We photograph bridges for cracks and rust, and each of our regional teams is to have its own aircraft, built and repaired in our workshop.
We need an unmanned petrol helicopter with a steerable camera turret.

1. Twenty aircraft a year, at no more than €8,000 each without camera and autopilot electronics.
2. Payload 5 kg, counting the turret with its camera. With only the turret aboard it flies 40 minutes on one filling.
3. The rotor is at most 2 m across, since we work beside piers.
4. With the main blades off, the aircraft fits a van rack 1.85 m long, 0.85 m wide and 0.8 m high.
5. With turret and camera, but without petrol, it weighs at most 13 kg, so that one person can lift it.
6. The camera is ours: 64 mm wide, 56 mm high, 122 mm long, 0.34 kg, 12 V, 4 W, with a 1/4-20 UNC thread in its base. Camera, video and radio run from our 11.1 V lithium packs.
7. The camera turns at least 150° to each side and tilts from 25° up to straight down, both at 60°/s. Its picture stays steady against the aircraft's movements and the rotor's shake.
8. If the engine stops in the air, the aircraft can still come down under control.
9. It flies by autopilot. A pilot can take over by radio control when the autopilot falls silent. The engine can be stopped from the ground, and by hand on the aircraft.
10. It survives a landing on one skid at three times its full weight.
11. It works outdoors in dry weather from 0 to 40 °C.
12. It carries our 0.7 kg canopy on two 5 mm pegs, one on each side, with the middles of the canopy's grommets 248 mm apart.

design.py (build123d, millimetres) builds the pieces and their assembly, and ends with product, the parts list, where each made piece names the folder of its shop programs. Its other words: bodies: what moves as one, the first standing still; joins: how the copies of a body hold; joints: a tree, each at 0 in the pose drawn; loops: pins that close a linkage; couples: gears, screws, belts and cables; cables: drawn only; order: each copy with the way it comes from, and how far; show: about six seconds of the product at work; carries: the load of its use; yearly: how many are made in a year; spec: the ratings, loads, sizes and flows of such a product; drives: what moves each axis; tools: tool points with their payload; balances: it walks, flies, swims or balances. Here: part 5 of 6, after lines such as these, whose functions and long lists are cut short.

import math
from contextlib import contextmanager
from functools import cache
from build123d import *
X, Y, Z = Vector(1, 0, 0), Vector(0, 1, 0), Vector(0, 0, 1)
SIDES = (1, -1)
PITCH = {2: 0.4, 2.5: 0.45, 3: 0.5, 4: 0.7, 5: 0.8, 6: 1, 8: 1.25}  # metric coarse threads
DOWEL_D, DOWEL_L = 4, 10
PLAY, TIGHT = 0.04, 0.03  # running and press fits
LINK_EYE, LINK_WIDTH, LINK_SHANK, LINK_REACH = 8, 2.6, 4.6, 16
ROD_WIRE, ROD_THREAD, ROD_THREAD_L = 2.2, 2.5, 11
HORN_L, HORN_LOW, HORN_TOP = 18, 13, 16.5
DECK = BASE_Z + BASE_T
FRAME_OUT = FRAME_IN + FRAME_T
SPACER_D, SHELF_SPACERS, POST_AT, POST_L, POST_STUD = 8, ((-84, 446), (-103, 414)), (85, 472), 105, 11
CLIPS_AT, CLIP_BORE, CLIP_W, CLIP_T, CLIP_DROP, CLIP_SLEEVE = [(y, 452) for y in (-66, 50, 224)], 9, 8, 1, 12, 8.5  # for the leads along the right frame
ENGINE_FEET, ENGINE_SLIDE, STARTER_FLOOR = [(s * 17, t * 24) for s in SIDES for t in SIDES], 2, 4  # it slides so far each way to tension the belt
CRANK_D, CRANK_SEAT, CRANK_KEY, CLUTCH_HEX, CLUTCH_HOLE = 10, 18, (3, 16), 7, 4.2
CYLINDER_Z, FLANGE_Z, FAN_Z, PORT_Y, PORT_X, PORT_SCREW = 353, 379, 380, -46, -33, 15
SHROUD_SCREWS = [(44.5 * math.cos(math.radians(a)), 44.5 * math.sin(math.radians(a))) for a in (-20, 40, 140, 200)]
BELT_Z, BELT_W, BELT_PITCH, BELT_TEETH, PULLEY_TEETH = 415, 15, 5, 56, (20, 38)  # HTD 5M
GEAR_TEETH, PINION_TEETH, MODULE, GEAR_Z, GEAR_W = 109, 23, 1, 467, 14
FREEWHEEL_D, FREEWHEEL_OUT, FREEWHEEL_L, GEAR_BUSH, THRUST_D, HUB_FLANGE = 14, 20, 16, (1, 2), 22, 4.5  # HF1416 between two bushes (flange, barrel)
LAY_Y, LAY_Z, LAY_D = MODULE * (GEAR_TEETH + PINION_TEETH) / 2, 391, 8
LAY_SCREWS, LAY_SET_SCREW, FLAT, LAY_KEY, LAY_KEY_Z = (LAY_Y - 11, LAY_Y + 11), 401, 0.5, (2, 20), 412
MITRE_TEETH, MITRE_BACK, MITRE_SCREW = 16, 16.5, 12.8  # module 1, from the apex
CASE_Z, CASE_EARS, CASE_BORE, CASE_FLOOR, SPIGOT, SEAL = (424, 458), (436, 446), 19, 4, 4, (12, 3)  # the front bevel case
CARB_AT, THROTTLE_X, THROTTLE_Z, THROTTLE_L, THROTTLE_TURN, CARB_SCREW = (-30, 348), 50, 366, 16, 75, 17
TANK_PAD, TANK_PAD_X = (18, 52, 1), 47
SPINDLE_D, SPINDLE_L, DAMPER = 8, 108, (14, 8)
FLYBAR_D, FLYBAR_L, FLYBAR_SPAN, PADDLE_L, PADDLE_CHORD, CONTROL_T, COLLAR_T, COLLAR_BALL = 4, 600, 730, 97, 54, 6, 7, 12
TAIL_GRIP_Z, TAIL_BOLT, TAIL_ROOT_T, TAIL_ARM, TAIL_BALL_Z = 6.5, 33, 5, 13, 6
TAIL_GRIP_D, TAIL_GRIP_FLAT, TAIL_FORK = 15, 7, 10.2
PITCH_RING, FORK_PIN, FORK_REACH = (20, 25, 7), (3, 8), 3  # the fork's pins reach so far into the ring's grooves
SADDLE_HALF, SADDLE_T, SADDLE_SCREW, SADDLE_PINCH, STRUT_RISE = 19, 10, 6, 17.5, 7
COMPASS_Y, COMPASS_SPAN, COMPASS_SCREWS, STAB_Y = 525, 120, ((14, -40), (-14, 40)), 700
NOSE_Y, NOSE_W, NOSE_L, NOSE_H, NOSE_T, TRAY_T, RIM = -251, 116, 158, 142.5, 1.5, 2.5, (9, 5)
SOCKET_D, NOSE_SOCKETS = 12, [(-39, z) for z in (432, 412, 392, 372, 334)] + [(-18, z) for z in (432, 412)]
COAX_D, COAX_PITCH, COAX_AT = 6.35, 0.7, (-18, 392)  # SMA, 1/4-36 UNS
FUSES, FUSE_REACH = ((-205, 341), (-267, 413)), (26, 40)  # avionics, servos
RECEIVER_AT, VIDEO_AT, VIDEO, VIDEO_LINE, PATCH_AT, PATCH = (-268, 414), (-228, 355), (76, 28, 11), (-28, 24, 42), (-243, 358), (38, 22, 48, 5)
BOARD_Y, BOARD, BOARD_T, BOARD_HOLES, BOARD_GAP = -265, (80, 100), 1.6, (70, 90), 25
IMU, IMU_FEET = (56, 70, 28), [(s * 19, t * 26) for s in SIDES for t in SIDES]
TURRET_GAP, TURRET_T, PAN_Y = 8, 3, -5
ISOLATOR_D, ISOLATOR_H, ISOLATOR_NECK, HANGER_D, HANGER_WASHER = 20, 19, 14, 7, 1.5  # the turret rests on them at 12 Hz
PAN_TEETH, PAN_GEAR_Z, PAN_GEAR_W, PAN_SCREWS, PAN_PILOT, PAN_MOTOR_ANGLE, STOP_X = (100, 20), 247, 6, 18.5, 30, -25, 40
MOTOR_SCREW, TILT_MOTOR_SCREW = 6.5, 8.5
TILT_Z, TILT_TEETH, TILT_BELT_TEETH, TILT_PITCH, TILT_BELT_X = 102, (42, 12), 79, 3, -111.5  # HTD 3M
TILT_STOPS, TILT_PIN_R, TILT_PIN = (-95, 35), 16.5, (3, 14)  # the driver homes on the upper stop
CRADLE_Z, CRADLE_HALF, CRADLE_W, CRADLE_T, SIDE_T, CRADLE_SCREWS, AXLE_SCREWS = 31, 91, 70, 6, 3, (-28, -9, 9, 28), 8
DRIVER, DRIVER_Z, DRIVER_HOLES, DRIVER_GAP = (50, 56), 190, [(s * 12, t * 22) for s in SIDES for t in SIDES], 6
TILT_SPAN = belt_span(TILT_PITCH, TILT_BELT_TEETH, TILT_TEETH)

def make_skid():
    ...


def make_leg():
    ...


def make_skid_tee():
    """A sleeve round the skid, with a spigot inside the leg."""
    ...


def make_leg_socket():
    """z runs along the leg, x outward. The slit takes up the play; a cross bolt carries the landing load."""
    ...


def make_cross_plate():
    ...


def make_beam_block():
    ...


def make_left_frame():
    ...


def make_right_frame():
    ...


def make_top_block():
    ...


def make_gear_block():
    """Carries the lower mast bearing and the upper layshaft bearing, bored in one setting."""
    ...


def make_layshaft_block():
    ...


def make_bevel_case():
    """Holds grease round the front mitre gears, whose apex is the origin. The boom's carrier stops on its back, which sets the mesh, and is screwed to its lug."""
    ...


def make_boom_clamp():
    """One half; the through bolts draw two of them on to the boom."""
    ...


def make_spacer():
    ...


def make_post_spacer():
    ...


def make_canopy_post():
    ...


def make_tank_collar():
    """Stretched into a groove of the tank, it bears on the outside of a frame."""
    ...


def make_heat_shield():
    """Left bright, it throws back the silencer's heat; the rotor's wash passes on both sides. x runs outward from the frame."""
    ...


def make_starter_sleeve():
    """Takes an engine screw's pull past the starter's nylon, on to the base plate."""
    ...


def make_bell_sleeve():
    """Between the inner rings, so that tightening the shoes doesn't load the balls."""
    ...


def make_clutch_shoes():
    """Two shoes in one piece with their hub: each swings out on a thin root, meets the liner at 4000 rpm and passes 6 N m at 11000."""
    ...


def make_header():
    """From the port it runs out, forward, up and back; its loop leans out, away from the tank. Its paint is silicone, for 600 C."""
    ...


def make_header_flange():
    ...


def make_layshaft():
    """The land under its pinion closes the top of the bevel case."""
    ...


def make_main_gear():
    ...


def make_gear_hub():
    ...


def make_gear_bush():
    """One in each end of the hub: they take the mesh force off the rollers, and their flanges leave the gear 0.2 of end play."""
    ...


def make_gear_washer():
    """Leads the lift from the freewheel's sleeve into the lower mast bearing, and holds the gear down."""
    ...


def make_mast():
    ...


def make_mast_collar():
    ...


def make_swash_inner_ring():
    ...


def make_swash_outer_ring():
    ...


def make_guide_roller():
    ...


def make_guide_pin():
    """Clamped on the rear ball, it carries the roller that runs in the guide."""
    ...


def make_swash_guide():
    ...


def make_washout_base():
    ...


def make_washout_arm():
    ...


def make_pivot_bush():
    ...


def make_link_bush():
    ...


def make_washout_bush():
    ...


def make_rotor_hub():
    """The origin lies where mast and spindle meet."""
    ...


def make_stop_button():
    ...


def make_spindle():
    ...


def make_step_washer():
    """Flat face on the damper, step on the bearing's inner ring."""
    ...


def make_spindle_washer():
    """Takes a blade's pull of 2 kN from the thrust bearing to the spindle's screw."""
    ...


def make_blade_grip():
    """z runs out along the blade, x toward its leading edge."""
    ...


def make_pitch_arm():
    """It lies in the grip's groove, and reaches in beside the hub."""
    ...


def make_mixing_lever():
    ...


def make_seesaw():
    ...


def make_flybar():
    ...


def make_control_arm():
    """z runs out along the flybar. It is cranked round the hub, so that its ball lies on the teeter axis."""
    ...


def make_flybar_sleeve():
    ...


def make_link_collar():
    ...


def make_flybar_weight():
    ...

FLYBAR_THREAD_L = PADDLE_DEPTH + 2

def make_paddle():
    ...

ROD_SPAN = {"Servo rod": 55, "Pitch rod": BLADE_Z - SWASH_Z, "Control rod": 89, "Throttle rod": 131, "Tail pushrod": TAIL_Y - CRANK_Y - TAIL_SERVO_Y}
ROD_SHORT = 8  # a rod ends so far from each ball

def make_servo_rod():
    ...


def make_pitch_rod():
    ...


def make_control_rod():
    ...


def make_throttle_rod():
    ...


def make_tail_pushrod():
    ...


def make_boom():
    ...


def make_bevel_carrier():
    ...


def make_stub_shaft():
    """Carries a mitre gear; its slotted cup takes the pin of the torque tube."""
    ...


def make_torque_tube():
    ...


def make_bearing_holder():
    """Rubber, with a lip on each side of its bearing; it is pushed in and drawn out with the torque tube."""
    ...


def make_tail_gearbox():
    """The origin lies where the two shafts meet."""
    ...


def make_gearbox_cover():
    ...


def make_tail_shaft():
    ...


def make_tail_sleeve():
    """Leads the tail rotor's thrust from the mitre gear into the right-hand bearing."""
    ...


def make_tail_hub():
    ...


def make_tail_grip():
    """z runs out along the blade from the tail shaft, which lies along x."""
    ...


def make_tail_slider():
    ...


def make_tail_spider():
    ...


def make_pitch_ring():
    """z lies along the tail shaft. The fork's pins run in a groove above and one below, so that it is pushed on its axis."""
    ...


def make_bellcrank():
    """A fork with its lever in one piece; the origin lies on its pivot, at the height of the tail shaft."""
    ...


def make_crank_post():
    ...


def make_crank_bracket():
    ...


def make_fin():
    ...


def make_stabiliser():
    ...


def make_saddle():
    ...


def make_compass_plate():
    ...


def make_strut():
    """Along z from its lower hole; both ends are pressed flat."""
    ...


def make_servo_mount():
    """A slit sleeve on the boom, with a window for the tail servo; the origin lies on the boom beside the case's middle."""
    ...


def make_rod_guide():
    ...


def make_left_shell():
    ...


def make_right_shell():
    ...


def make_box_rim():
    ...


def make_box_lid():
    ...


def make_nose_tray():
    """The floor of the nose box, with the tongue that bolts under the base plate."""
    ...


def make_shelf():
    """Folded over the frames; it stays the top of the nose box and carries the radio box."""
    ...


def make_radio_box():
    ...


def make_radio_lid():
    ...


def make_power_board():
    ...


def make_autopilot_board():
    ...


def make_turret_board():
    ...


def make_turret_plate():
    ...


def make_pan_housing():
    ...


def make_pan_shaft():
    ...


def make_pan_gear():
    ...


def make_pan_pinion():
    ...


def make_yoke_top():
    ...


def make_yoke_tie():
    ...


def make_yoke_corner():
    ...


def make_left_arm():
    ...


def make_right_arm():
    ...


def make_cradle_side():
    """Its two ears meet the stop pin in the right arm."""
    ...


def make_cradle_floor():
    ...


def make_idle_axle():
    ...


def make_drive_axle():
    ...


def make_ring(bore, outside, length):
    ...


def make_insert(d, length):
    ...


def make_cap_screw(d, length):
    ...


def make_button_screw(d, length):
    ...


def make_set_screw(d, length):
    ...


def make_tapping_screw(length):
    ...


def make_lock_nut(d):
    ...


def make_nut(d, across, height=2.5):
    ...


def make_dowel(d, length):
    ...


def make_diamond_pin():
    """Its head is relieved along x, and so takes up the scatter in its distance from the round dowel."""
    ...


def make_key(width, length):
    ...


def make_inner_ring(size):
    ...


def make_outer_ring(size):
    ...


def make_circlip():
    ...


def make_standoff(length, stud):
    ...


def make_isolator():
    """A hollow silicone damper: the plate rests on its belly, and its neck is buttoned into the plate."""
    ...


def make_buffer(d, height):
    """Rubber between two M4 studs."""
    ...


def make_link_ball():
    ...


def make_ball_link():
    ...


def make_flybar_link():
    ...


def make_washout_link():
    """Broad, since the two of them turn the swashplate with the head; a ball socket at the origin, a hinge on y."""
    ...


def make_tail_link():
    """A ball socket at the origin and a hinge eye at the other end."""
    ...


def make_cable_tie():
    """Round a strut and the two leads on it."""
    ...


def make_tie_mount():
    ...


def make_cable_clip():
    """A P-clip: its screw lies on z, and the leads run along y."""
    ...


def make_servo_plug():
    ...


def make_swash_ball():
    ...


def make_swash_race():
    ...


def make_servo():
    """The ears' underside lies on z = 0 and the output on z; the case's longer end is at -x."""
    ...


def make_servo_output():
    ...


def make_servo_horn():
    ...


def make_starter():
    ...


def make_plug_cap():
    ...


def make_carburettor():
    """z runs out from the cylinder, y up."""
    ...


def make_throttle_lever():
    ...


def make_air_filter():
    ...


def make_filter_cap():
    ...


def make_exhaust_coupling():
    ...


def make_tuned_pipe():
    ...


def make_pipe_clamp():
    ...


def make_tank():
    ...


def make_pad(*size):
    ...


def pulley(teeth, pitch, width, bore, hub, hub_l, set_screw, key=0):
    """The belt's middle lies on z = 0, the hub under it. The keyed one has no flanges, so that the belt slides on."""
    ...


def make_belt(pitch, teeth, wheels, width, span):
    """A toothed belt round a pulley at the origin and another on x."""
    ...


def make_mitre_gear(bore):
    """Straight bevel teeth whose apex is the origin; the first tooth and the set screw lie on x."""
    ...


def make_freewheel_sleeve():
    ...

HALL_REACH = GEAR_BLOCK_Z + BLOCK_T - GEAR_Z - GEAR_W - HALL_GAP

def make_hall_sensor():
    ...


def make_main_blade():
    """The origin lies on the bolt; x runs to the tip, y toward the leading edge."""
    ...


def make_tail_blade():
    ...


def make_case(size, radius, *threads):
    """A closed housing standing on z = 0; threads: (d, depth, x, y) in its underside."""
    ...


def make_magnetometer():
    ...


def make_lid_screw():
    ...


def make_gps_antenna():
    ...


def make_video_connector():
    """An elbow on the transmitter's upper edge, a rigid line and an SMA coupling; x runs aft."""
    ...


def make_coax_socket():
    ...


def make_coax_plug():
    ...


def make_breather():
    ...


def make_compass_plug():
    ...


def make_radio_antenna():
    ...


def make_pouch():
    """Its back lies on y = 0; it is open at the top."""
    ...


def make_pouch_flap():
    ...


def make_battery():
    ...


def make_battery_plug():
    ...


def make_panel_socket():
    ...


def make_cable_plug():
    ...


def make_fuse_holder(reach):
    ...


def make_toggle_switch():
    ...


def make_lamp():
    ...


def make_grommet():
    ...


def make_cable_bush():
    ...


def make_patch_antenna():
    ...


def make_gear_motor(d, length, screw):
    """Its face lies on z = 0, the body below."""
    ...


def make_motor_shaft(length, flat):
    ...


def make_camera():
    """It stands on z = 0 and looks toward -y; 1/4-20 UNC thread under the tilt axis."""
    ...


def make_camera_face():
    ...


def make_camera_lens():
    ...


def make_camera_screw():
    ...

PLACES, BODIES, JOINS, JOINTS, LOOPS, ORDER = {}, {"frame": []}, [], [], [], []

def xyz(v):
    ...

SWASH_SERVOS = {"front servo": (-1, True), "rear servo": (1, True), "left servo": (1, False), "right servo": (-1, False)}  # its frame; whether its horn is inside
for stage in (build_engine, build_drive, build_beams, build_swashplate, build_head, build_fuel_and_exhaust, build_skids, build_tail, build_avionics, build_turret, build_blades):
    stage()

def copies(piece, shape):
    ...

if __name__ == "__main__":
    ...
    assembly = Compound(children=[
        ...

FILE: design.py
        *copies("Bearing 688 inner", make_inner_ring("688")),  # Bearing 688 inner
        *copies("Bearing 688 outer", make_outer_ring("688")),  # Bearing 688 outer
        *copies("Bell sleeve", make_bell_sleeve()),  # Bell sleeve
        *copies("Clutch shoes", make_clutch_shoes()),  # Clutch shoes
        *copies("Large washer M4", make_ring(4.3, 12, 1)),  # Large washer M4
        *copies("Screw M4x50", make_cap_screw(4, 50)),  # Screw M4x50
        *copies("Plug cap", make_plug_cap()),  # Plug cap
        *copies("Recoil starter", make_starter()),  # Recoil starter
        *copies("Starter sleeve", make_starter_sleeve()),  # Starter sleeve
        *copies("Screw M5x20", make_cap_screw(5, 20)),  # Screw M5x20
        *copies("Right frame", make_right_frame()),  # Right frame
        *copies("Gear block", make_gear_block()),  # Gear block
        *copies("Dowel 4x10", make_dowel(DOWEL_D, DOWEL_L)),  # Dowel 4x10
        *copies("Diamond pin", make_diamond_pin()),  # Diamond pin
        *copies("Bearing 6800 inner", make_inner_ring("6800")),  # Bearing 6800 inner
        *copies("Bearing 6800 outer", make_outer_ring("6800")),  # Bearing 6800 outer
        *copies("Hall sensor", make_hall_sensor()),  # Hall sensor
        *copies("Layshaft", make_layshaft()),  # Layshaft
        *copies("Layshaft mitre gear", make_mitre_gear(LAY_D)),  # Layshaft mitre gear
        *copies("Set screw M3x4", make_set_screw(3, 4)),  # Set screw M3x4
        *copies("Bevel case", make_bevel_case()),  # Bevel case
        *copies("Shaft seal", make_ring(LAY_D, *SEAL)),  # Shaft seal
        *copies("Key 2x20", make_key(*LAY_KEY)),  # Key 2x20
        *copies("Layshaft pulley", pulley(PULLEY_TEETH[1], BELT_PITCH, BELT_W, LAY_D, 19, 10.5, 4, LAY_KEY[0])),  # Layshaft pulley
        *copies("Set screw M4x6", make_set_screw(4, 6)),  # Set screw M4x6
        *copies("Layshaft block", make_layshaft_block()),  # Layshaft block
        *copies("Gear hub", make_gear_hub()),  # Gear hub
        *copies("Freewheel cup", make_ring(FREEWHEEL_D, FREEWHEEL_OUT, FREEWHEEL_L)),  # Freewheel cup
        *copies("Gear bush", make_gear_bush()),  # Gear bush
        *copies("Freewheel sleeve", make_freewheel_sleeve()),  # Freewheel sleeve
        *copies("Gear washer", make_gear_washer()),  # Gear washer
        *copies("Main gear", make_main_gear()),  # Main gear
        *copies("Screw M3x16", make_cap_screw(3, 16)),  # Screw M3x16
        *copies("Magnet", make_dowel(4, 2)),  # Magnet
        *copies("Mast", make_mast()),  # Mast
        *copies("Lock nut M3", make_lock_nut(3)),  # Lock nut M3
        *copies("Top block", make_top_block()),  # Top block
        *copies("Mast collar", make_mast_collar()),  # Mast collar
        *copies("Drive belt", make_belt(BELT_PITCH, BELT_TEETH, PULLEY_TEETH, BELT_W, LAY_Y)),  # Drive belt
        *copies("Spacer", make_spacer()),  # Spacer
        *copies("Post spacer", make_post_spacer()),  # Post spacer
        *copies("Screw M5x12", make_cap_screw(5, 12)),  # Screw M5x12
        *copies("Left frame", make_left_frame()),  # Left frame
        *copies("Stop switch", make_toggle_switch()),  # Stop switch
        *copies("Screw M3x10", make_cap_screw(3, 10)),  # Screw M3x10
        *copies("Canopy post", make_canopy_post()),  # Canopy post
        *copies("Post grommet", make_ring(4.7, 13, 7)),  # Post grommet
        *copies("Cross plate", make_cross_plate()),  # Cross plate
        *copies("Leg socket", make_leg_socket()),  # Leg socket
        *copies("Beam block", make_beam_block()),  # Beam block
        *copies("Screw M3x30", make_cap_screw(3, 30)),  # Screw M3x30
        *copies("Swash outer ring", make_swash_outer_ring()),  # Swash outer ring
        *copies("Bearing 6805 inner", make_inner_ring("6805")),  # Bearing 6805 inner
        *copies("Bearing 6805 outer", make_outer_ring("6805")),  # Bearing 6805 outer
        *copies("Swash inner ring", make_swash_inner_ring()),  # Swash inner ring
        *copies("Swash race", make_swash_race()),  # Swash race
        *copies("Swash ball", make_swash_ball()),  # Swash ball

        *copies("Servo", make_servo()),  # Servo
        *copies("Servo output", make_servo_output()),  # Servo output
        *copies("Screw M3x12", make_cap_screw(3, 12)),  # Screw M3x12
        *copies("Servo horn", make_servo_horn()),  # Servo horn
        *copies("Servo rod", make_servo_rod()),  # Servo rod
        *copies("Ball link", make_ball_link()),  # Ball link
        *copies("Link ball", make_link_ball()),  # Link ball
        *copies("Screw M2x12", make_cap_screw(2, 12)),  # Screw M2x12
        *copies("Nut M2", make_nut(2, 4, 1.6)),  # Nut M2
        *copies("Screw M2x10", make_cap_screw(2, 10)),  # Screw M2x10
        *copies("Button screw M3x5", make_button_screw(3, 5)),  # Button screw M3x5
        *copies("Guide pin", make_guide_pin()),  # Guide pin
        *copies("Guide roller", make_guide_roller()),  # Guide roller
        *copies("Screw M2x25", make_cap_screw(2, 25)),  # Screw M2x25
        *copies("Washout base", make_washout_base()),  # Washout base
        *copies("Washout arm", make_washout_arm()),  # Washout arm
        *copies("Washout link", make_washout_link()),  # Washout link
        *copies("Washout ball", make_link_ball()),  # Washout ball
        *copies("Washout bush", make_washout_bush()),  # Washout bush
        *copies("Screw M2x20", make_cap_screw(2, 20)),  # Screw M2x20
        *copies("Link bush", make_link_bush()),  # Link bush
        *copies("Pivot bush", make_pivot_bush()),  # Pivot bush
        *copies("Button screw M3x10", make_button_screw(3, 10)),  # Button screw M3x10
        *copies("Rotor hub", make_rotor_hub()),  # Rotor hub
        *copies("Dowel 2x24", make_dowel(2, 24)),  # Dowel 2x24
        *copies("Stop button", make_stop_button()),  # Stop button
        *copies("Seesaw", make_seesaw()),  # Seesaw
        *copies("Bearing 684 inner", make_inner_ring("684")),  # Bearing 684 inner
        *copies("Bearing 684 outer", make_outer_ring("684")),  # Bearing 684 outer
        *copies("Flybar", make_flybar()),  # Flybar
        *copies("Control arm", make_control_arm()),  # Control arm
        *copies("Flybar sleeve", make_flybar_sleeve()),  # Flybar sleeve
        *copies("Link collar", make_link_collar()),  # Link collar
        *copies("Flybar weight", make_flybar_weight()),  # Flybar weight
        *copies("Paddle", make_paddle()),  # Paddle
        *copies("Insert M4x8", make_insert(4, 8)),  # Insert M4x8
        *copies("Screw M3x22", make_cap_screw(3, 22)),  # Screw M3x22
        *copies("Screw M3x20", make_cap_screw(3, 20)),  # Screw M3x20
        *copies("Control rod", make_control_rod()),  # Control rod
        *copies("Damper", make_ring(SPINDLE_D - 0.3, DAMPER[0] + 0.4, DAMPER[1])),  # Damper
        *copies("Spindle", make_spindle()),  # Spindle
        *copies("Step washer", make_step_washer()),  # Step washer
        *copies("Blade grip", make_blade_grip()),  # Blade grip
        *copies("Thrust shim", make_ring(13.5, 16, 0.5)),  # Thrust shim
        *copies("Thrust race", make_ring(8.2, 16, 1.7)),  # Thrust race
        *copies("Thrust cage", make_ring(8, 15.8, 3.3)),  # Thrust cage
        *copies("Pitch arm", make_pitch_arm()),  # Pitch arm
        *copies("Mixing lever", make_mixing_lever()),  # Mixing lever
        *copies("Spindle washer", make_spindle_washer()),  # Spindle washer
        *copies("Pitch rod", make_pitch_rod()),  # Pitch rod
        *copies("Flybar link", make_flybar_link()),  # Flybar link
        *copies("Flybar link ball", make_link_ball()),  # Flybar link ball
        *copies("Swash guide", make_swash_guide()),  # Swash guide
        *copies("Tapping screw 2.9x9.5", make_tapping_screw(9.5)),  # Tapping screw 2.9x9.5
        *copies("Carburettor", make_carburettor()),  # Carburettor
        *copies("Throttle lever", make_throttle_lever()),  # Throttle lever
        *copies("Throttle rod", make_throttle_rod()),  # Throttle rod
        *copies("Air filter", make_air_filter()),  # Air filter
        *copies("Filter cap", make_filter_cap()),  # Filter cap
        *copies("Fuel tank", make_tank()),  # Fuel tank
        *copies("Tank collar", make_tank_collar()),  # Tank collar
        *copies("Tank pad", make_pad(*TANK_PAD)),  # Tank pad
        *copies("Heat shield", make_heat_shield()),  # Heat shield
        *copies("Clip sleeve", make_ring(3.2, 7, CLIP_SLEEVE)),  # Clip sleeve
        *copies("Cable clip", make_cable_clip()),  # Cable clip
        *copies("Header", make_header()),  # Header
        *copies("Header flange", make_header_flange()),  # Header flange
        *copies("Exhaust coupling", make_exhaust_coupling()),  # Exhaust coupling
        *copies("Tuned pipe", make_tuned_pipe()),  # Tuned pipe
        *copies("Pipe clamp", make_pipe_clamp()),  # Pipe clamp
        *copies("Breather", make_breather()),  # Breather
        *copies("Skid", make_skid()),  # Skid
        *copies("Skid tee", make_skid_tee()),  # Skid tee
        *copies("Leg", make_leg()),  # Leg
        *copies("Screw M4x20", make_cap_screw(4, 20)),  # Screw M4x20
        *copies("Boom clamp", make_boom_clamp()),  # Boom clamp
        *copies("Screw M3x60", make_cap_screw(3, 60)),  # Screw M3x60
        *copies("Boom", make_boom()),  # Boom
        *copies("Torque tube", make_torque_tube()),  # Torque tube
        *copies("Bearing holder", make_bearing_holder()),  # Bearing holder
        *copies("Dowel 2x20", make_dowel(2, 20)),  # Dowel 2x20
        *copies("Bevel carrier", make_bevel_carrier()),  # Bevel carrier
        *copies("Bearing 686 inner", make_inner_ring("686")),  # Bearing 686 inner
        *copies("Bearing 686 outer", make_outer_ring("686")),  # Bearing 686 outer
        *copies("Stub shaft", make_stub_shaft()),  # Stub shaft
        *copies("Mitre gear", make_mitre_gear(6)),  # Mitre gear
        *copies("Servo mount", make_servo_mount()),  # Servo mount
        *copies("Rod guide", make_rod_guide()),  # Rod guide
        *copies("Compass saddle", make_saddle()),  # Compass saddle
        *copies("Strut saddle", make_saddle()),  # Strut saddle
        *copies("Tail gearbox", make_tail_gearbox()),  # Tail gearbox
        *copies("Tail shaft", make_tail_shaft()),  # Tail shaft
        *copies("Tail sleeve", make_tail_sleeve()),  # Tail sleeve
        *copies("Gearbox cover", make_gearbox_cover()),  # Gearbox cover
        *copies("Screw M2.5x8", make_cap_screw(2.5, 8)),  # Screw M2.5x8
        *copies("Fin", make_fin()),  # Fin
        *copies("Pitch ring", make_pitch_ring()),  # Pitch ring
        *copies("Tail slider", make_tail_slider()),  # Tail slider
        *copies("Tail spider", make_tail_spider()),  # Tail spider
        *copies("Tail link", make_tail_link()),  # Tail link
        *copies("Tail link ball", make_link_ball()),  # Tail link ball
        *copies("Screw M2x8", make_cap_screw(2, 8)),  # Screw M2x8
        *copies("Tail hub", make_tail_hub()),  # Tail hub
        *copies("Tail grip", make_tail_grip()),  # Tail grip
        *copies("Bearing MR105 inner", make_inner_ring("MR105")),  # Bearing MR105 inner
        *copies("Bearing MR105 outer", make_outer_ring("MR105")),  # Bearing MR105 outer
        *copies("Tail shim", make_ring(8, 10, 0.5)),  # Tail shim
        *copies("Tail thrust race", make_ring(5.2, 10, 1.4)),  # Tail thrust race
        *copies("Tail thrust cage", make_ring(5, 9.8, 2.6)),  # Tail thrust cage
        *copies("Washer M3", make_ring(3.2, 7, 0.5)),  # Washer M3
        *copies("Screw M3x8", make_cap_screw(3, 8)),  # Screw M3x8
        *copies("Tail blade", make_tail_blade()),  # Tail blade
        *copies("Tail blade washer", make_ring(3.1, 10, (TAIL_FORK - TAIL_ROOT_T) / 2)),  # Tail blade washer
        *copies("Blade bolt M3x20", make_cap_screw(3, 20)),  # Blade bolt M3x20
        *copies("Crank bracket", make_crank_bracket()),  # Crank bracket
        *copies("Screw M3x14", make_cap_screw(3, 14)),  # Screw M3x14
        *copies("Bellcrank", make_bellcrank()),  # Bellcrank
        *copies("Dowel 3x8", make_dowel(*FORK_PIN)),  # Dowel 3x8
        *copies("Crank post", make_crank_post()),  # Crank post
        *copies("Tail pushrod", make_tail_pushrod()),  # Tail pushrod
        *copies("Compass plate", make_compass_plate()),  # Compass plate
        *copies("Magnetometer", make_magnetometer()),  # Magnetometer
        *copies("Magnetometer screw", make_lid_screw()),  # Magnetometer screw
        *copies("Screw M3x6", make_cap_screw(3, 6)),  # Screw M3x6
        *copies("Button screw M3x8", make_button_screw(3, 8)),  # Button screw M3x8
        *copies("Compass plug", make_compass_plug()),  # Compass plug
        *copies("Stabiliser", make_stabiliser()),  # Stabiliser
        *copies("GPS antenna", make_gps_antenna()),  # GPS antenna
        *copies("Button screw M3x6", make_button_screw(3, 6)),  # Button screw M3x6
        *copies("Strut", make_strut()),  # Strut
        *copies("Strut sleeve", make_ring(3.2, 7, FRAME_OUT - SADDLE_HALF)),  # Strut sleeve
        *copies("Radio antenna", make_radio_antenna()),  # Radio antenna
        *copies("Cable tie", make_cable_tie()),  # Cable tie
        *copies("Tie mount", make_tie_mount()),  # Tie mount
        *copies("Servo plug", make_servo_plug()),  # Servo plug
        *copies("Nose tray", make_nose_tray()),  # Nose tray
        *copies("Inertial unit", make_case(IMU, 2, *[(4, 10, *p) for p in IMU_FEET])),  # Inertial unit
        *copies("Sensor damper", make_buffer(10, 10)),  # Sensor damper
        *copies("Lock nut M4", make_lock_nut(4)),  # Lock nut M4
        *copies("Power board", make_power_board()),  # Power board
        *copies("Standoff M3x25", make_standoff(BOARD_GAP, 8)),  # Standoff M3x25
        *copies("Autopilot board", make_autopilot_board()),  # Autopilot board
        *copies("Box rim", make_box_rim()),  # Box rim
        *copies("Left shell", make_left_shell()),  # Left shell
        *copies("Right shell", make_right_shell()),  # Right shell
        *copies("Panel socket", make_panel_socket()),  # Panel socket
        *copies("Magneto socket", make_panel_socket()),  # Magneto socket
        *copies("Coax socket", make_coax_socket()),  # Coax socket
        *copies("Coax nut", make_nut(COAX_D, 8, 2)),  # Coax nut
        *copies("Coax plug", make_coax_plug()),  # Coax plug
        *copies("Panel nut M12", make_nut(SOCKET_D, 15)),  # Panel nut M12
        *copies("Charge socket", make_panel_socket()),  # Charge socket
        *copies("Fuse holder", make_fuse_holder(FUSE_REACH[0])),  # Fuse holder
        *copies("Servo fuse holder", make_fuse_holder(FUSE_REACH[1])),  # Servo fuse holder
        *copies("Toggle switch", make_toggle_switch()),  # Toggle switch
        *copies("Panel nut M6", make_nut(6, 8)),  # Panel nut M6
        *copies("Grommet", make_grommet()),  # Grommet
        *copies("Box lid", make_box_lid()),  # Box lid
        *copies("Red lamp", make_lamp()),  # Red lamp
        *copies("Green lamp", make_lamp()),  # Green lamp
        *copies("Cable plug", make_cable_plug()),  # Cable plug
        *copies("Magneto plug", make_cable_plug()),  # Magneto plug
        *copies("Receiver", make_case((50, 38, 15), 2)),  # Receiver
        *copies("Video transmitter", make_case(VIDEO, 1.5)),  # Video transmitter
        *copies("Video connector", make_video_connector()),  # Video connector
        *copies("Patch antenna", make_patch_antenna()),  # Patch antenna
        *copies("Pouch", make_pouch()),  # Pouch
        *copies("Avionics pack", make_battery()),  # Avionics pack
        *copies("Pouch flap", make_pouch_flap()),  # Pouch flap
        *copies("Servo pack", make_battery()),  # Servo pack
        *copies("Shelf", make_shelf()),  # Shelf
        *copies("Radio box", make_radio_box()),  # Radio box
        *copies("Radio modem", make_case((70, 52, 18), 1.5)),  # Radio modem
        *copies("Radio lid", make_radio_lid()),  # Radio lid
        *copies("Battery plug", make_battery_plug()),  # Battery plug
        *copies("Isolator", make_isolator()),  # Isolator
        *copies("Hanger sleeve", make_ring(4.3, HANGER_D, ISOLATOR_H + TURRET_T + TURRET_GAP)),  # Hanger sleeve
        *copies("Hanger washer", make_ring(4.3, ISOLATOR_D, HANGER_WASHER)),  # Hanger washer
        *copies("Screw M4x40", make_cap_screw(4, 40)),  # Screw M4x40
        *copies("Turret plate", make_turret_plate()),  # Turret plate
        *copies("Pan housing", make_pan_housing()),  # Pan housing
        *copies("Bearing 6802 inner", make_inner_ring("6802")),  # Bearing 6802 inner
        *copies("Bearing 6802 outer", make_outer_ring("6802")),  # Bearing 6802 outer
        *copies("Pan gear", make_pan_gear()),  # Pan gear
        *copies("Stop pin", make_dowel(3 + 2 * TIGHT, 12)),  # Stop pin
        *copies("Yoke top", make_yoke_top()),  # Yoke top
        *copies("Pan shaft", make_pan_shaft()),  # Pan shaft
        *copies("Cable bush", make_cable_bush()),  # Cable bush
        *copies("Pan motor", make_gear_motor(16, 50, MOTOR_SCREW)),  # Pan motor
        *copies("Pan motor shaft", make_motor_shaft(18, 9)),  # Pan motor shaft
        *copies("Screw M2x6", make_cap_screw(2, 6)),  # Screw M2x6
        *copies("Pan pinion", make_pan_pinion()),  # Pan pinion
        *copies("Yoke corner", make_yoke_corner()),  # Yoke corner
        *copies("Yoke tie", make_yoke_tie()),  # Yoke tie
        *copies("Left arm", make_left_arm()),  # Left arm
        *copies("Standoff M3x6", make_standoff(DRIVER_GAP, 5)),  # Standoff M3x6
        *copies("Turret board", make_turret_board()),  # Turret board
        *copies("Cradle floor", make_cradle_floor()),  # Cradle floor
        *copies("Cradle side", make_cradle_side()),  # Cradle side
        *copies("Idle axle", make_idle_axle()),  # Idle axle
        *copies("Drive axle", make_drive_axle()),  # Drive axle
        *copies("Gyro", make_case((18, 18, 10), 4)),  # Gyro
        *copies("Camera", make_camera()),  # Camera
        *copies("Camera face", make_camera_face()),  # Camera face
        *copies("Camera lens", make_camera_lens()),  # Camera lens
        *copies("Camera screw", make_camera_screw()),  # Camera screw
        *copies("Right arm", make_right_arm()),  # Right arm
        *copies("Tilt stop pin", make_dowel(TILT_PIN[0] + 2 * TIGHT, TILT_PIN[1])),  # Tilt stop pin
        *copies("Tilt motor", make_gear_motor(21, 27, TILT_MOTOR_SCREW)),  # Tilt motor
        *copies("Tilt motor shaft", make_motor_shaft(23, 19)),  # Tilt motor shaft
        *copies("Cradle pulley", pulley(TILT_TEETH[0], TILT_PITCH, 6, 8, 15, 7, 3)),  # Cradle pulley
        *copies("Tilt pulley", pulley(TILT_TEETH[1], TILT_PITCH, 6, 4, 12, 7, 3)),  # Tilt pulley
        *copies("Tilt belt", make_belt(TILT_PITCH, TILT_BELT_TEETH, TILT_TEETH, 6, TILT_SPAN)),  # Tilt belt
        *copies("Circlip", make_circlip()),  # Circlip
        *copies("Main blade", make_main_blade()),  # Main blade
        *copies("Blade bolt M5x35", make_cap_screw(5, 35)),  # Blade bolt M5x35
        *copies("Lock nut M5", make_lock_nut(5)),  # Lock nut M5
    ])

ALU, SHEET, STEEL, STAINLESS, BRASS, POM, PA12 = "aluminium 6061-T6", "aluminium 5052-H32", "alloy steel 42CrMo4", "stainless steel 303", "brass C360", "acetal (POM)", "PA12"
STRONG = "aluminium 7075-T6"
BRIGHT, BLACK, AUBERGINE, PURPLE = "aluminium", "#1c1c1e anodised aluminium", "#241a24 anodised aluminium", "#8a3c96 anodised aluminium"
ENGINE = "two-stroke petrol engine 23 cc, 1.6 kW at 11000 rpm, with magneto"
CARBURETTOR = "diaphragm carburettor with throttle lever"
FILTER = "pleated air filter 52 mm with hose clamp"
FREEWHEEL = "roller freewheel HF1416, 14 x 20 x 16, 17 N m, with hardened flanged sleeve for a 10 mm mast"
SWASH_BEARING = "spherical plain bearing GE10, 10 x 19 x 9"
THRUST = "thrust ball bearing F8-16M, 8 x 16 x 5"
SMALL_BEARING, SMALL_THRUST = "ball bearing MR105, open, 5 x 10 x 3", "thrust ball bearing F5-10M, 5 x 10 x 4"
SERVO = "hobby servo standard, digital, metal gears, 7.4 V 2.6 A, 2 N m"
BALL_LINK, DOUBLE_LINK = "ball link 4.8 mm for M2.5 rod", "double ball link 4.8 mm, 29 long"
WASHOUT_LINK, TAIL_LINK = "washout ball link 4.8 mm, 27 long, hinge 12 wide", "tail pitch ball link 4.8 mm, 21.5 long"
PAN_MOTOR = "planetary gear motor 16 mm with encoder, 12 V 0.4 A, 60 rpm, 0.3 N m"
TILT_MOTOR = "gear motor 21 mm with encoder, 12 V 0.4 A, 45 rpm, 0.3 N m"
VIDEO_CAMERA = "zoom video camera, 800 kilopixels, 12 V 4 W"
TOGGLE = "miniature toggle switch, 250 V 5 A, M6 bush"
MAGNETOMETER, TRANSMITTER = "three-axis magnetometer, RS-232, 12 V 0.4 W", "video transmitter 5.8 GHz 200 mW, 12 V 3 W"


def made(folder, material, finish, **more):
    return {"folder": folder, "material": material, "finish": finish, **more}


def unit(name, material, finish, grams, **more):
    return {"bought": name, "material": material, "finish": finish, "grams": grams, **more}


def female(d, start, way, length, pitch=None):
    return {"male": False, "d": d, "pitch": pitch or PITCH[d], "from": xyz(start), "to": xyz(Vector(start) + way * length)}


def male(*sizes):
    return {**female(*sizes), "male": True}


def rod_threads(name):
    return [male(ROD_THREAD, Z * s * (ROD_SPAN[name] / 2 - ROD_SHORT), -s * Z, ROD_THREAD_L) for s in SIDES]


def studs(height):
    return [male(4, (0, 0, 0), -Z, 9), male(4, (0, 0, height), Z, 9)]


def flight(seconds, rotor, throttle, lift, nick, roll, tail, pan, tilt):
    """What the autopilot commands; lift, nick and roll are mixed to the swashplate's servos."""
    return {"seconds": seconds, "move": {"rotor": rotor, "throttle": throttle, "front servo": nick - lift, "left servo": lift + roll, "right servo": lift - roll,
                                         "teeter": 0, "tail pitch 1": tail, "pan": pan, "tilt": tilt}}


SOCKET_THREADS, PLUG_THREADS = [male(SOCKET_D, (0, 0, -7), Z, 7, 1), male(SOCKET_D, (0, 0, 1.5), Z, 5.5, 1)], [female(SOCKET_D, (0, 0, 2), Z, 5, 1)]
ENGINE_THREADS = [*[female(5, (*p, 0), Z, 14) for p in ENGINE_FEET], *[female(3, (*p, FLANGE_Z - DECK), -Z, 5) for p in SHROUD_SCREWS],
                  *[female(4, (PORT_X, PORT_Y, CYLINDER_Z - DECK + s * (PORT_SCREW + 0.5)), X, 10) for s in SIDES],
                  *[female(4, (38, CARB_AT[0] + s * CARB_SCREW, CARB_AT[1] - DECK), -X, 10) for s in SIDES]]

product = {
    "name": "Petrol inspection helicopter with camera turret",
    "yearly": 20,
    "pieces": {
        "Base plate": made("base_plate", ALU, BLACK),
        "Frame foot": made("frame_foot", ALU, BLACK),
        "Screw M4x12": {"bought": "ISO4762 M4x12"},
        "Engine": unit(ENGINE, "aluminium", "aluminium", 1280, threads=ENGINE_THREADS),
        "Cylinder cowl": unit(ENGINE, "PA6-GF30", "black plastic", 18),
        "Crankshaft": unit(ENGINE, "steel", "steel", 140, threads=[female(4, (0, 0, FAN_Z + CRANK_SEAT - DECK), -Z, 12)]),
        "Key 3x16": unit("parallel key DIN6885 A 3 x 3 x 16, steel C45", "steel C45", "steel", 1.1),
        "Fan": made("fan", ALU, BRIGHT),
        "Clutch shaft": made("clutch_shaft", STEEL, "blackened steel"),
        "Set screw M3x5": {"bought": "ISO4026 M3x5"},
        "Shroud": made("shroud", PA12, "black plastic"),
        "Screw M3x25": {"bought": "ISO4762 M3x25"},
        "Clutch bell": made("clutch_bell", ALU, BRIGHT),
        "Engine pulley": unit("timing pulley HTD 5M, 20 teeth, 15 mm belt, bore 20", "aluminium", "aluminium", 18),
        "Clutch liner": made("clutch_liner", "phenolic laminate", "brown plastic"),
        "Bearing 688 inner": {"bought": "BEARING 688"},
        "Bearing 688 outer": {"bought": "BEARING 688"},
        "Bell sleeve": made("bell_sleeve", STEEL, "steel"),
        "Clutch shoes": made("clutch_shoes", STEEL, "blackened steel"),
        "Large washer M4": unit("large washer ISO 7093 M4", "steel", "zinc steel", 0.8),
        "Screw M4x50": {"bought": "ISO4762 M4x50"},
        "Plug cap": unit("screened spark plug cap", "silicone", "red plastic", 12),
        "Recoil starter": unit("recoil starter for the 23 cc engine", "PA6", "black plastic", 95),
        "Starter sleeve": made("starter_sleeve", STAINLESS, "stainless steel"),
        "Screw M5x20": {"bought": "ISO4762 M5x20"},
        "Right frame": made("right_frame", ALU, AUBERGINE),
        "Gear block": made("gear_block", ALU, BLACK),
        "Dowel 4x10": {"bought": "ISO2338 4x10"},
        "Diamond pin": unit("diamond locating pin 4 x 10, hardened and ground, shank p6, head 2.5 long", "steel", "steel", 0.9),
        "Bearing 6800 inner": {"bought": "BEARING 6800"},
        "Bearing 6800 outer": {"bought": "BEARING 6800"},
        "Hall sensor": unit("Hall speed sensor M5, 5 V", "stainless steel", "stainless steel", 4, threads=[male(5, (0, 0, -HALL_REACH), Z, HALL_REACH)]),
        "Layshaft": made("layshaft", STEEL, "steel"),
        "Layshaft mitre gear": unit("hardened mitre gear module 1, 16 teeth, bore 8", "steel", "blackened steel", 10, threads=[female(3, (7.4, 0, MITRE_SCREW), -X, 3.4)]),
        "Set screw M3x4": {"bought": "ISO4026 M3x4"},
        "Bevel case": made("bevel_case", ALU, BLACK),
        "Shaft seal": unit("rotary lip seal G 8 x 12 x 3, NBR", "rubber NBR", "black rubber", 0.6),
        "Key 2x20": unit("parallel key DIN6885 A 2 x 2 x 20, steel C45", "steel C45", "steel", 0.6),
        "Layshaft pulley": unit("timing pulley HTD 5M, 38 teeth, 15 mm belt, no flanges, bore 8 with keyway", "aluminium", "aluminium", 105, threads=[female(4, (9.5, 0, -13.75), -X, 5.5)]),
        "Set screw M4x6": {"bought": "ISO4026 M4x6"},
        "Layshaft block": made("layshaft_block", ALU, BLACK),
        "Gear hub": made("gear_hub", STRONG, BRIGHT),
        "Freewheel cup": unit(FREEWHEEL, "steel", "steel", 15),
        "Gear bush": made("gear_bush", "phosphor bronze", "bronze"),
        "Freewheel sleeve": unit(FREEWHEEL, "steel", "steel", 19),
        "Gear washer": made("gear_washer", STEEL, "steel"),
        "Main gear": made("main_gear", POM, "white plastic"),
        "Screw M3x16": {"bought": "ISO4762 M3x16"},
        "Magnet": {"bought": "MAGNET 4x2"},
        "Mast": made("mast", STEEL, "steel"),
        "Lock nut M3": {"bought": "ISO10511 M3"},
        "Top block": made("top_block", ALU, BLACK),
        "Mast collar": made("mast_collar", ALU, BRIGHT),
        "Drive belt": unit("timing belt HTD 5M, 15 wide, 280 long", "rubber", "black rubber", 16, flexible=True),
        "Spacer": made("spacer", ALU, BRIGHT),
        "Post spacer": made("post_spacer", ALU, BRIGHT),
        "Screw M5x12": {"bought": "ISO4762 M5x12"},
        "Left frame": made("left_frame", ALU, AUBERGINE),
        "Stop switch": unit(TOGGLE, "brass", "chrome", 4.5, threads=[male(6, (0, 0, -NOSE_T), Z, 5 + NOSE_T, 0.75)]),
        "Screw M3x10": {"bought": "ISO4762 M3x10"},
        "Canopy post": made("canopy_post", STRONG, BLACK, threads=[male(5, (0, 0, -POST_STUD), Z, POST_STUD - 2)]),
        "Post grommet": unit("canopy grommet 5 x 13", "silicone", "white plastic", 1),
        "Cross plate": made("cross_plate", ALU, BLACK),
        "Leg socket": made("leg_socket", POM, "black plastic"),
        "Beam block": made("beam_block", ALU, BLACK),
        "Screw M3x30": {"bought": "ISO4762 M3x30"},
        "Swash outer ring": made("swash_outer_ring", ALU, BLACK),
        "Bearing 6805 inner": {"bought": "BEARING 6805"},
        "Bearing 6805 outer": {"bought": "BEARING 6805"},
        "Swash inner ring": made("swash_inner_ring", ALU, BLACK),
        "Swash race": unit(SWASH_BEARING, "steel", "steel", 5),
        "Swash ball": unit(SWASH_BEARING, "steel", "steel", 7),
        "Servo": unit(SERVO, "PA6-GF30", "black plastic", 57),
        "Servo output": unit(SERVO, "brass", "brass", 1.5, threads=[female(3, (0, 0, HORN_TOP - 1), -Z, 5.5)]),
        "Screw M3x12": {"bought": "ISO4762 M3x12"},
        "Servo horn": unit("servo horn 18 mm, 25-tooth spline", "PA6-GF30", "white plastic", 1.2),
        "Servo rod": made("servo_rod", "stainless steel 304", "stainless steel", threads=rod_threads("Servo rod")),
        "Ball link": unit(BALL_LINK, "PA6", "black plastic", 0.4, threads=[female(ROD_THREAD, (LINK_REACH, 0, 0), -X, LINK_REACH - 7)]),
        "Link ball": unit(BALL_LINK, "steel", "steel", 0.4),
        "Screw M2x12": {"bought": "ISO4762 M2x12"},
        "Nut M2": {"bought": "ISO4032 M2"},
        "Screw M2x10": {"bought": "ISO4762 M2x10"},
        "Button screw M3x5": {"bought": "ISO7380 M3x5"},
        "Guide pin": made("guide_pin", "stainless steel 304", "stainless steel"),
        "Guide roller": made("guide_roller", BRASS, "brass"),
        "Screw M2x25": {"bought": "ISO4762 M2x25"},
        "Washout base": made("washout_base", ALU, BLACK),
        "Washout arm": made("washout_arm", ALU, BLACK),
        "Washout link": unit(WASHOUT_LINK, "PA6-GF30", "#c8c8c8 plastic", 1),
        "Washout ball": unit(WASHOUT_LINK, "steel", "steel", 0.4),
        "Washout bush": made("washout_bush", BRASS, "brass"),
        "Screw M2x20": {"bought": "ISO4762 M2x20"},
        "Link bush": made("link_bush", BRASS, "brass"),
        "Pivot bush": made("pivot_bush", BRASS, "brass"),
        "Button screw M3x10": {"bought": "ISO7380 M3x10"},
        "Rotor hub": made("rotor_hub", ALU, BLACK),
        "Dowel 2x24": {"bought": "ISO2338 2x24"},
        "Stop button": made("stop_button", ALU, PURPLE),
        "Seesaw": made("seesaw", ALU, BLACK),
        "Bearing 684 inner": {"bought": "BEARING 684"},
        "Bearing 684 outer": {"bought": "BEARING 684"},
        "Flybar": made("flybar", "stainless steel 304", "stainless steel", threads=[male(4, (0, 0, s * FLYBAR_L / 2), -s * Z, FLYBAR_THREAD_L) for s in SIDES]),
        "Control arm": made("control_arm", ALU, BLACK),
        "Flybar sleeve": made("flybar_sleeve", ALU, BRIGHT),
        "Link collar": made("link_collar", ALU, BRIGHT),
        "Flybar weight": made("flybar_weight", STAINLESS, "stainless steel"),
        "Paddle": made("paddle", PA12, "#4a4840 plastic"),
        "Insert M4x8": {"bought": "INSERT M4x8"},
        "Screw M3x22": {"bought": "ISO4762 M3x22"},
        "Screw M3x20": {"bought": "ISO4762 M3x20"},
        "Control rod": made("control_rod", "stainless steel 304", "stainless steel", threads=rod_threads("Control rod")),
        "Damper": unit("rotor head damper 8 x 14 x 8, 80 Shore", "rubber NBR", "black rubber", 1),
        "Spindle": made("spindle", STEEL, "steel"),
        "Step washer": made("step_washer", STAINLESS, "stainless steel"),
        "Blade grip": made("blade_grip", ALU, BLACK),
        "Thrust shim": unit("shim ring 13.5 x 16 x 0.5", "steel", "steel", 0.2),
        "Thrust race": unit(THRUST, "steel", "steel", 1.6),
        "Thrust cage": unit(THRUST, "steel", "steel", 2.4),
        "Pitch arm": made("pitch_arm", ALU, BLACK),
        "Mixing lever": made("mixing_lever", ALU, BLACK),
        "Spindle washer": made("spindle_washer", STEEL, "steel"),
        "Pitch rod": made("pitch_rod", "stainless steel 304", "stainless steel", threads=rod_threads("Pitch rod")),
        "Flybar link": unit(DOUBLE_LINK, "PA6", "white plastic", 0.6),
        "Flybar link ball": unit(DOUBLE_LINK, "steel", "steel", 0.4),
        "Swash guide": made("swash_guide", PA12, "black plastic"),
        "Tapping screw 2.9x9.5": {"bought": "TAPPING 2.9x9.5"},
        "Carburettor": unit(CARBURETTOR, "aluminium", "aluminium", 95),
        "Throttle lever": unit(CARBURETTOR, "steel", "zinc steel", 6, threads=[female(2, (THROTTLE_L, 0, 0), -Z, 2.8)]),
        "Throttle rod": made("throttle_rod", "stainless steel 304", "stainless steel", threads=rod_threads("Throttle rod")),
        "Air filter": unit(FILTER, "rubber", "#5a3038 plastic", 35),
        "Filter cap": unit(FILTER, "steel", "chrome", 15),
        "Fuel tank": unit("petrol tank 0.9 l with two mounting grooves, clunk filter, feed and vent nipples", "HDPE", "#f0ead8 plastic", 85),
        "Tank collar": made("tank_collar", "rubber NBR", "black rubber"),
        "Tank pad": unit("self-adhesive rubber pad 18 x 52 x 1, with acrylic adhesive for polyethylene", "rubber NBR", "black rubber", 1.2),
        "Heat shield": made("heat_shield", SHEET, BRIGHT),
        "Clip sleeve": unit("spacer sleeve 3.2 x 7 x 8.5", "aluminium", "aluminium", 0.7),
        "Cable clip": unit("nylon P-clip for a 9 mm bundle, M3", "PA6", "black plastic", 0.5),
        "Header": made("header", "mild steel S235", "#3a3a3c paint"),
        "Header flange": made("header_flange", "mild steel S235", "#3a3a3c paint"),
        "Exhaust coupling": unit("exhaust bellows with weld socket and push-on end, for 20 mm tube", "stainless steel", "#55504c paint", 28),
        "Tuned pipe": unit("tuned silencer 50 x 410 for 23 cc", "aluminium", "#3a3a3c paint", 150),
        "Pipe clamp": unit("pipe clamp band 50 mm", "stainless steel", "stainless steel", 18),
        "Breather": unit("tank breather with roll-over valve, for 3 mm hose", "acetal (POM)", "black plastic", 0.5),
        "Skid": made("skid", "aluminium 6063-T6", BRIGHT),
        "Skid tee": made("skid_tee", PA12, "black plastic"),
        "Leg": made("leg", STRONG, BRIGHT),
        "Screw M4x20": {"bought": "ISO4762 M4x20"},
        "Boom clamp": made("boom_clamp", POM, "black plastic"),
        "Screw M3x60": {"bought": "ISO4762 M3x60"},
        "Boom": made("boom", STRONG, AUBERGINE),
        "Torque tube": made("torque_tube", STRONG, BRIGHT),
        "Bearing holder": unit("push-in bearing holder for a 25 mm boom and a 16 mm bearing", "rubber NBR", "black rubber", 2.5),
        "Dowel 2x20": {"bought": "ISO2338 2x20"},
        "Bevel carrier": made("bevel_carrier", ALU, BRIGHT),
        "Bearing 686 inner": {"bought": "BEARING 686"},
        "Bearing 686 outer": {"bought": "BEARING 686"},
        "Stub shaft": made("stub_shaft", STEEL, "steel"),
        "Mitre gear": unit("hardened mitre gear module 1, 16 teeth, bore 6", "steel", "blackened steel", 9, threads=[female(3, (6.4, 0, MITRE_SCREW), -X, 3.4)]),
        "Servo mount": made("servo_mount", PA12, "black plastic"),
        "Rod guide": made("rod_guide", PA12, "black plastic"),
        "Compass saddle": made("saddle", ALU, BRIGHT),
        "Strut saddle": made("saddle", ALU, BLACK),
        "Tail gearbox": made("tail_gearbox", POM, "black plastic"),
        "Tail shaft": made("tail_shaft", STEEL, "steel"),
        "Tail sleeve": made("tail_sleeve", BRASS, "brass"),
        "Gearbox cover": made("gearbox_cover", ALU, BLACK),
        "Screw M2.5x8": {"bought": "ISO4762 M2.5x8"},
        "Fin": made("fin", "ABS", "white plastic"),
        "Pitch ring": made("pitch_ring", ALU, BLACK),
        "Tail slider": made("tail_slider", BRASS, "brass"),
        "Tail spider": made("tail_spider", ALU, BLACK),
        "Tail link": unit(TAIL_LINK, "PA6", "black plastic", 0.5),
        "Tail link ball": unit(TAIL_LINK, "steel", "steel", 0.4),
        "Screw M2x8": {"bought": "ISO4762 M2x8"},
        "Tail hub": made("tail_hub", STEEL, "blackened steel"),
        "Tail grip": made("tail_grip", ALU, BLACK),
        "Bearing MR105 inner": unit(SMALL_BEARING, "steel", "steel", 0.3),
        "Bearing MR105 outer": unit(SMALL_BEARING, "steel", "steel", 0.6),
        "Tail shim": unit("shim ring 8 x 10 x 0.5", "steel", "steel", 0.1),
        "Tail thrust race": unit(SMALL_THRUST, "steel", "steel", 0.5),
        "Tail thrust cage": unit(SMALL_THRUST, "steel", "steel", 0.8),
        "Washer M3": {"bought": "ISO7089 M3"},
        "Screw M3x8": {"bought": "ISO4762 M3x8"},
        "Tail blade": unit("carbon tail rotor blade 115 mm, 5 mm root", "carbon-epoxy", "#55555a paint", 8),
        "Tail blade washer": unit("tail blade washer 3 x 10 x 2.6", "aluminium", "aluminium", 0.5),
        "Blade bolt M3x20": unit("blade bolt M3 x 20, plain shank 13, class 12.9", "steel", "blackened steel", 1.5, threads=[male(3, (0, 0, -20), Z, 7)]),
        "Crank bracket": made("crank_bracket", ALU, BLACK),
        "Screw M3x14": {"bought": "ISO4762 M3x14"},
        "Bellcrank": made("bellcrank", ALU, BLACK),
        "Dowel 3x8": {"bought": "ISO2338 3x8"},
        "Crank post": made("crank_post", ALU, BLACK),
        "Tail pushrod": made("tail_pushrod", "stainless steel 304", "stainless steel", threads=rod_threads("Tail pushrod")),
        "Compass plate": made("compass_plate", ALU, BRIGHT),
        "Magnetometer": unit(MAGNETOMETER, "aluminium", "black paint", 97, threads=[female(3, (*p, 0), Z, 6) for p in COMPASS_SCREWS]),
        "Magnetometer screw": unit(MAGNETOMETER, "stainless steel", "stainless steel", 0.25),

        "Screw M3x6": {"bought": "ISO4762 M3x6"},
        "Button screw M3x8": {"bought": "ISO7380 M3x8"},
        "Compass plug": unit("D-sub plug, 9 pins, metal hood", "zinc", "chrome", 22),
        "Stabiliser": made("stabiliser", "ABS", "white plastic"),
        "GPS antenna": unit("active GPS patch antenna, 3.3 V", "ABS", "#77787a plastic", 40),
        "Button screw M3x6": {"bought": "ISO7380 M3x6"},
        "Strut": made("strut", "aluminium 6063-T6", BRIGHT),
        "Strut sleeve": unit("spacer sleeve 3.2 x 7 x 8.5", "aluminium", "aluminium", 0.7),
        "Radio antenna": unit("5.8 GHz antenna, hanging on its coaxial lead", "ABS", "black plastic", 14),
        "Cable tie": unit("nylon cable tie 2.5 x 100", "PA6", "black plastic", 0.2, flexible=True),
        "Tie mount": unit("self-adhesive cable tie mount 14 x 14", "PA6", "white plastic", 0.4),
        "Servo plug": unit("three-pole servo connector pair, keyed and latched, 3 A", "PA6", "black plastic", 1),
        "Nose tray": made("nose_tray", ALU, BRIGHT),
        "Inertial unit": unit("inertial unit, three gyros 100 deg/s, three accelerometers 2 g, 5 V 1 W", "aluminium", "#b02020 paint", 140, threads=[female(4, (*p, 0), Z, 10) for p in IMU_FEET]),
        "Sensor damper": unit("rubber buffer 10 x 10 M4, two studs", "rubber NR", "black rubber", 3, threads=studs(10)),
        "Lock nut M4": {"bought": "ISO10511 M4"},
        "Power board": made("power_board", "FR4", "green plastic"),
        "Standoff M3x25": unit("hexagon standoff M3 x 25, male and female", "brass", "brass", 4, threads=[male(3, (0, 0, -8), Z, 8), female(3, (0, 0, BOARD_GAP), -Z, 7)]),
        "Autopilot board": made("autopilot_board", "FR4", "green plastic"),
        "Box rim": made("box_rim", ALU, BLACK),
        "Left shell": made("left_shell", SHEET, BLACK),
        "Right shell": made("right_shell", SHEET, BLACK),
        "Panel socket": unit("round panel socket GX12, 7 pins, 3 A a pin", "zinc", "chrome", 6, threads=SOCKET_THREADS),
        "Magneto socket": unit("round panel socket GX12, 2 pins, 5 A, proof to 1000 V", "zinc", "chrome", 6, threads=SOCKET_THREADS),
        "Coax socket": unit("SMA bulkhead jack on a U.FL lead, 50 ohm", "brass", "brass", 2.5, threads=[male(COAX_D, (0, 0, -NOSE_T), Z, 10 + NOSE_T, COAX_PITCH)]),
        "Coax nut": unit("SMA nut 1/4-36 UNS", "brass", "brass", 0.4, threads=[female(COAX_D, (0, 0, 0), Z, 2, COAX_PITCH)]),
        "Coax plug": unit("SMA plug, 50 ohm", "brass", "brass", 3, threads=[female(COAX_D, (0, 0, 4.5), Z, 5.5, COAX_PITCH)]),
        "Panel nut M12": unit("panel nut M12 x 1", "brass", "chrome", 1.5, threads=[female(SOCKET_D, (0, 0, 0), Z, 2.5, 1)]),
        "Charge socket": unit("round charging socket 12 mm, 4 pins, 5 A", "zinc", "chrome", 6, threads=[male(SOCKET_D, (0, 0, -7), Z, 7, 1)]),
        "Fuse holder": unit("panel fuse holder 5 x 20 with 5 A fuse", "PA6", "black plastic", 6, threads=[male(SOCKET_D, (0, 0, -7), Z, 7, 1)]),
        "Servo fuse holder": unit("panel fuse holder 6.3 x 32, 30 A, with 20 A slow fuse", "PA6", "black plastic", 10, threads=[male(SOCKET_D, (0, 0, -7), Z, 7, 1)]),
        "Toggle switch": unit(TOGGLE, "brass", "chrome", 4.5, threads=[male(6, (0, 0, -NOSE_T), Z, 5 + NOSE_T, 0.75)]),
        "Panel nut M6": unit("switch nut M6 x 0.75", "brass", "chrome", 0.6, threads=[female(6, (0, 0, 0), Z, 2.5, 0.75)]),
        "Grommet": unit("rubber grommet 6.5 for a 9 mm hole", "rubber", "black rubber", 0.5),
        "Box lid": made("box_lid", ALU, BLACK),
        "Red lamp": {"bought": "LED 3", "finish": "red plastic"},
        "Green lamp": {"bought": "LED 3", "finish": "green plastic"},
        "Cable plug": unit("round cable plug GX12, 7 pins, 3 A a pin, keyed, screw-locked", "zinc", "chrome", 11, threads=PLUG_THREADS),
        "Magneto plug": unit("round cable plug GX12, 2 pins, 5 A, keyed, screw-locked", "zinc", "chrome", 11, threads=PLUG_THREADS),
        "Receiver": unit("radio control receiver, 9 channels, 5 V", "ABS", "black plastic", 38),
        "Video transmitter": unit(TRANSMITTER, "aluminium", "#2a2a2c paint", 36),
        "Video connector": unit(TRANSMITTER, "brass", "chrome", 9),
        "Patch antenna": unit("patch antenna 5.8 GHz", "ABS", "#38383a plastic", 12),
        "Pouch": unit("nylon battery pouch with hook-and-loop back", "fabric", "#3d3a2c fabric", 16),
        "Avionics pack": unit("lithium pack 11.1 V 4.4 Ah with protection and thermistor", "lithium polymer", "blue plastic", 350),
        "Pouch flap": unit("hook-and-loop webbing strap 54 mm", "fabric", "#3d3a2c fabric", 4),
        "Servo pack": unit("lithium pack 7.4 V 6.6 Ah with protection and thermistor", "lithium polymer", "blue plastic", 350),
        "Shelf": made("shelf", SHEET, BRIGHT),
        "Radio box": made("radio_box", PA12, "black plastic"),
        "Radio modem": unit("radio modem 5.8 GHz 200 mW, 12 V 3 W", "aluminium", "aluminium", 75),
        "Radio lid": made("radio_lid", ALU, BLACK),
        "Battery plug": unit("two-pole battery connector pair, keyed, 30 A", "PA6", "white plastic", 6),
        "Isolator": unit("hollow camera damper 20 x 19, 2 N/mm", "silicone", "black rubber", 3.5),
        "Hanger sleeve": unit("spacer sleeve 4.3 x 7 x 30", "aluminium", "aluminium", 1.9),
        "Hanger washer": unit("mudguard washer 4.3 x 20 x 1.5", "steel", "zinc steel", 3.5),
        "Screw M4x40": {"bought": "ISO4762 M4x40"},
        "Turret plate": made("turret_plate", ALU, BLACK),
        "Pan housing": made("pan_housing", ALU, BLACK),
        "Bearing 6802 inner": {"bought": "BEARING 6802"},
        "Bearing 6802 outer": {"bought": "BEARING 6802"},
        "Pan gear": made("pan_gear", POM, "black plastic"),
        "Stop pin": unit("grooved pin ISO 8740 3 x 12", "steel", "steel", 0.7),
        "Yoke top": made("yoke_top", ALU, BLACK),
        "Pan shaft": made("pan_shaft", ALU, BRIGHT),
        "Cable bush": unit("ribbed nylon cable bush 10.5 for a 13 mm hole", "PA6", "black plastic", 0.3),
        "Pan motor": unit(PAN_MOTOR, "steel", "steel", 52, threads=[female(2, (s * MOTOR_SCREW, 0, 0), -Z, 4) for s in SIDES]),
        "Pan motor shaft": unit(PAN_MOTOR, "steel", "steel", 3),
        "Screw M2x6": {"bought": "ISO4762 M2x6"},
        "Pan pinion": made("pan_pinion", BRASS, "brass"),
        "Yoke corner": made("yoke_corner", ALU, BLACK),
        "Yoke tie": made("yoke_tie", ALU, BLACK),
        "Left arm": made("left_arm", ALU, BLACK),
        "Standoff M3x6": unit("hexagon standoff M3 x 6, male and female", "brass", "brass", 1, threads=[male(3, (0, 0, -5), Z, 5), female(3, (0, 0, DRIVER_GAP), -Z, 5)]),
        "Turret board": made("turret_board", "FR4", "black plastic"),
        "Cradle floor": made("cradle_floor", ALU, BLACK),
        "Cradle side": made("cradle_side", ALU, BLACK),
        "Idle axle": made("idle_axle", ALU, BRIGHT),
        "Drive axle": made("drive_axle", ALU, BRIGHT),
        "Gyro": unit("rate gyro 5 V on a foam pad", "ABS", "black plastic", 8),
        "Camera": unit(VIDEO_CAMERA, "aluminium", "#26241f paint", 330, threads=[female(6.35, (0, 0, 0), Z, 7, 1.27)]),
        "Camera face": unit(VIDEO_CAMERA, "ABS", "#8c8c90 plastic", 4),
        "Camera lens": unit(VIDEO_CAMERA, "glass", "#101018 plastic", 6),
        "Camera screw": unit("camera screw 1/4-20 UNC", "stainless steel", "stainless steel", 4, threads=[male(6.35, (0, 0, -CRADLE_T - 5.5), Z, 8, 1.27)]),
        "Right arm": made("right_arm", ALU, BLACK),
        "Tilt stop pin": unit("grooved pin ISO 8740 3 x 14", "steel", "steel", 0.8),
        "Tilt motor": unit(TILT_MOTOR, "steel", "#3c3c40 paint", 48, threads=[female(2, (s * TILT_MOTOR_SCREW, 0, 0), -Z, 4) for s in SIDES]),
        "Tilt motor shaft": unit(TILT_MOTOR, "steel", "steel", 3),
        "Cradle pulley": unit("timing pulley HTD 3M, 42 teeth, 6 mm belt, bore 8", "aluminium", "aluminium", 25, threads=[female(3, (7.5, 0, -7.5), -X, 3.5)]),
        "Tilt pulley": unit("timing pulley HTD 3M, 12 teeth, 6 mm belt, bore 4", "aluminium", "aluminium", 4, threads=[female(3, (6, 0, -7.5), -X, 4)]),
        "Tilt belt": unit("timing belt HTD 3M, 6 wide, 237 long", "rubber", "black rubber", 2, flexible=True),
        "Circlip": unit("external circlip DIN 471 15 x 1", "spring steel", "blackened steel", 0.7, flexible=True),
        "Main blade": unit("glass-epoxy main rotor blade 820 mm, 16 mm root", "glass-epoxy", "#6b6558 paint", 255),
        "Blade bolt M5x35": unit("blade bolt M5 x 35, plain shank 23, class 12.9", "steel", "blackened steel", 7.3, threads=[male(5, (0, 0, -35), Z, 12)]),
        "Lock nut M5": {"bought": "ISO7040 M5"},
    },
    "bodies": BODIES,
    "joins": JOINS,
    "joints": JOINTS,
    "loops": LOOPS,
    "couples": [
        {"follows": "layshaft", "drive": "rotor", "ratio": -GEAR_TEETH / PINION_TEETH, "between": ["Layshaft-1", "Main gear-1"]},
        {"follows": "clutch", "drive": "layshaft", "between": ["Engine pulley-1", "Layshaft pulley-1"], "belt": "Drive belt-1"},
        {"follows": "crankshaft", "drive": "clutch", "ratio": 1, "between": ["Clutch shoes-1", "Clutch liner-1"], "friction": True},
        {"follows": "tail drive", "drive": "layshaft", "ratio": -1, "between": ["Mitre gear-1", "Layshaft mitre gear-1"]},
        {"follows": "tail rotor", "drive": "tail drive", "ratio": 1, "between": ["Mitre gear-3", "Mitre gear-2"]},
        {"follows": "pan pinion", "drive": "pan", "ratio": PAN_TEETH[0] / PAN_TEETH[1], "between": ["Pan pinion-1", "Pan gear-1"]},
        {"follows": "tilt pulley", "drive": "tilt", "between": ["Tilt pulley-1", "Cradle pulley-1"], "belt": "Tilt belt-1"},
    ],
    "drives": [
        {"joint": "rotor", "by": ["Engine-1", "Crankshaft-1"], "rated": 11, "peak": 13.5, "speed": 7330},
        # The four swashplate servos give collective (-3 to 10.5 mm) and cyclic (8 degrees each way) by mixing; the rear one mirrors the front one
        *[{"joint": name, "by": [f"Servo-{k}", f"Servo output-{k}"], "rated": 0.5, "peak": 2, "speed": 375} for k, name in enumerate(SWASH_SERVOS, 1)],
        {"joint": "throttle", "by": ["Servo-5", "Servo output-5"], "rated": 0.45, "peak": 1.8, "speed": 375},
        {"joint": "tail pitch 1", "by": ["Servo-6", "Servo output-6"], "rated": 0.5, "peak": 2, "speed": 340},
        {"joint": "pan", "by": ["Pan motor-1", "Pan motor shaft-1"], "rated": 1.4, "peak": 2, "speed": 72},
        {"joint": "tilt", "by": ["Tilt motor-1", "Tilt motor shaft-1"], "rated": 1, "peak": 1.4, "speed": 77},
    ],
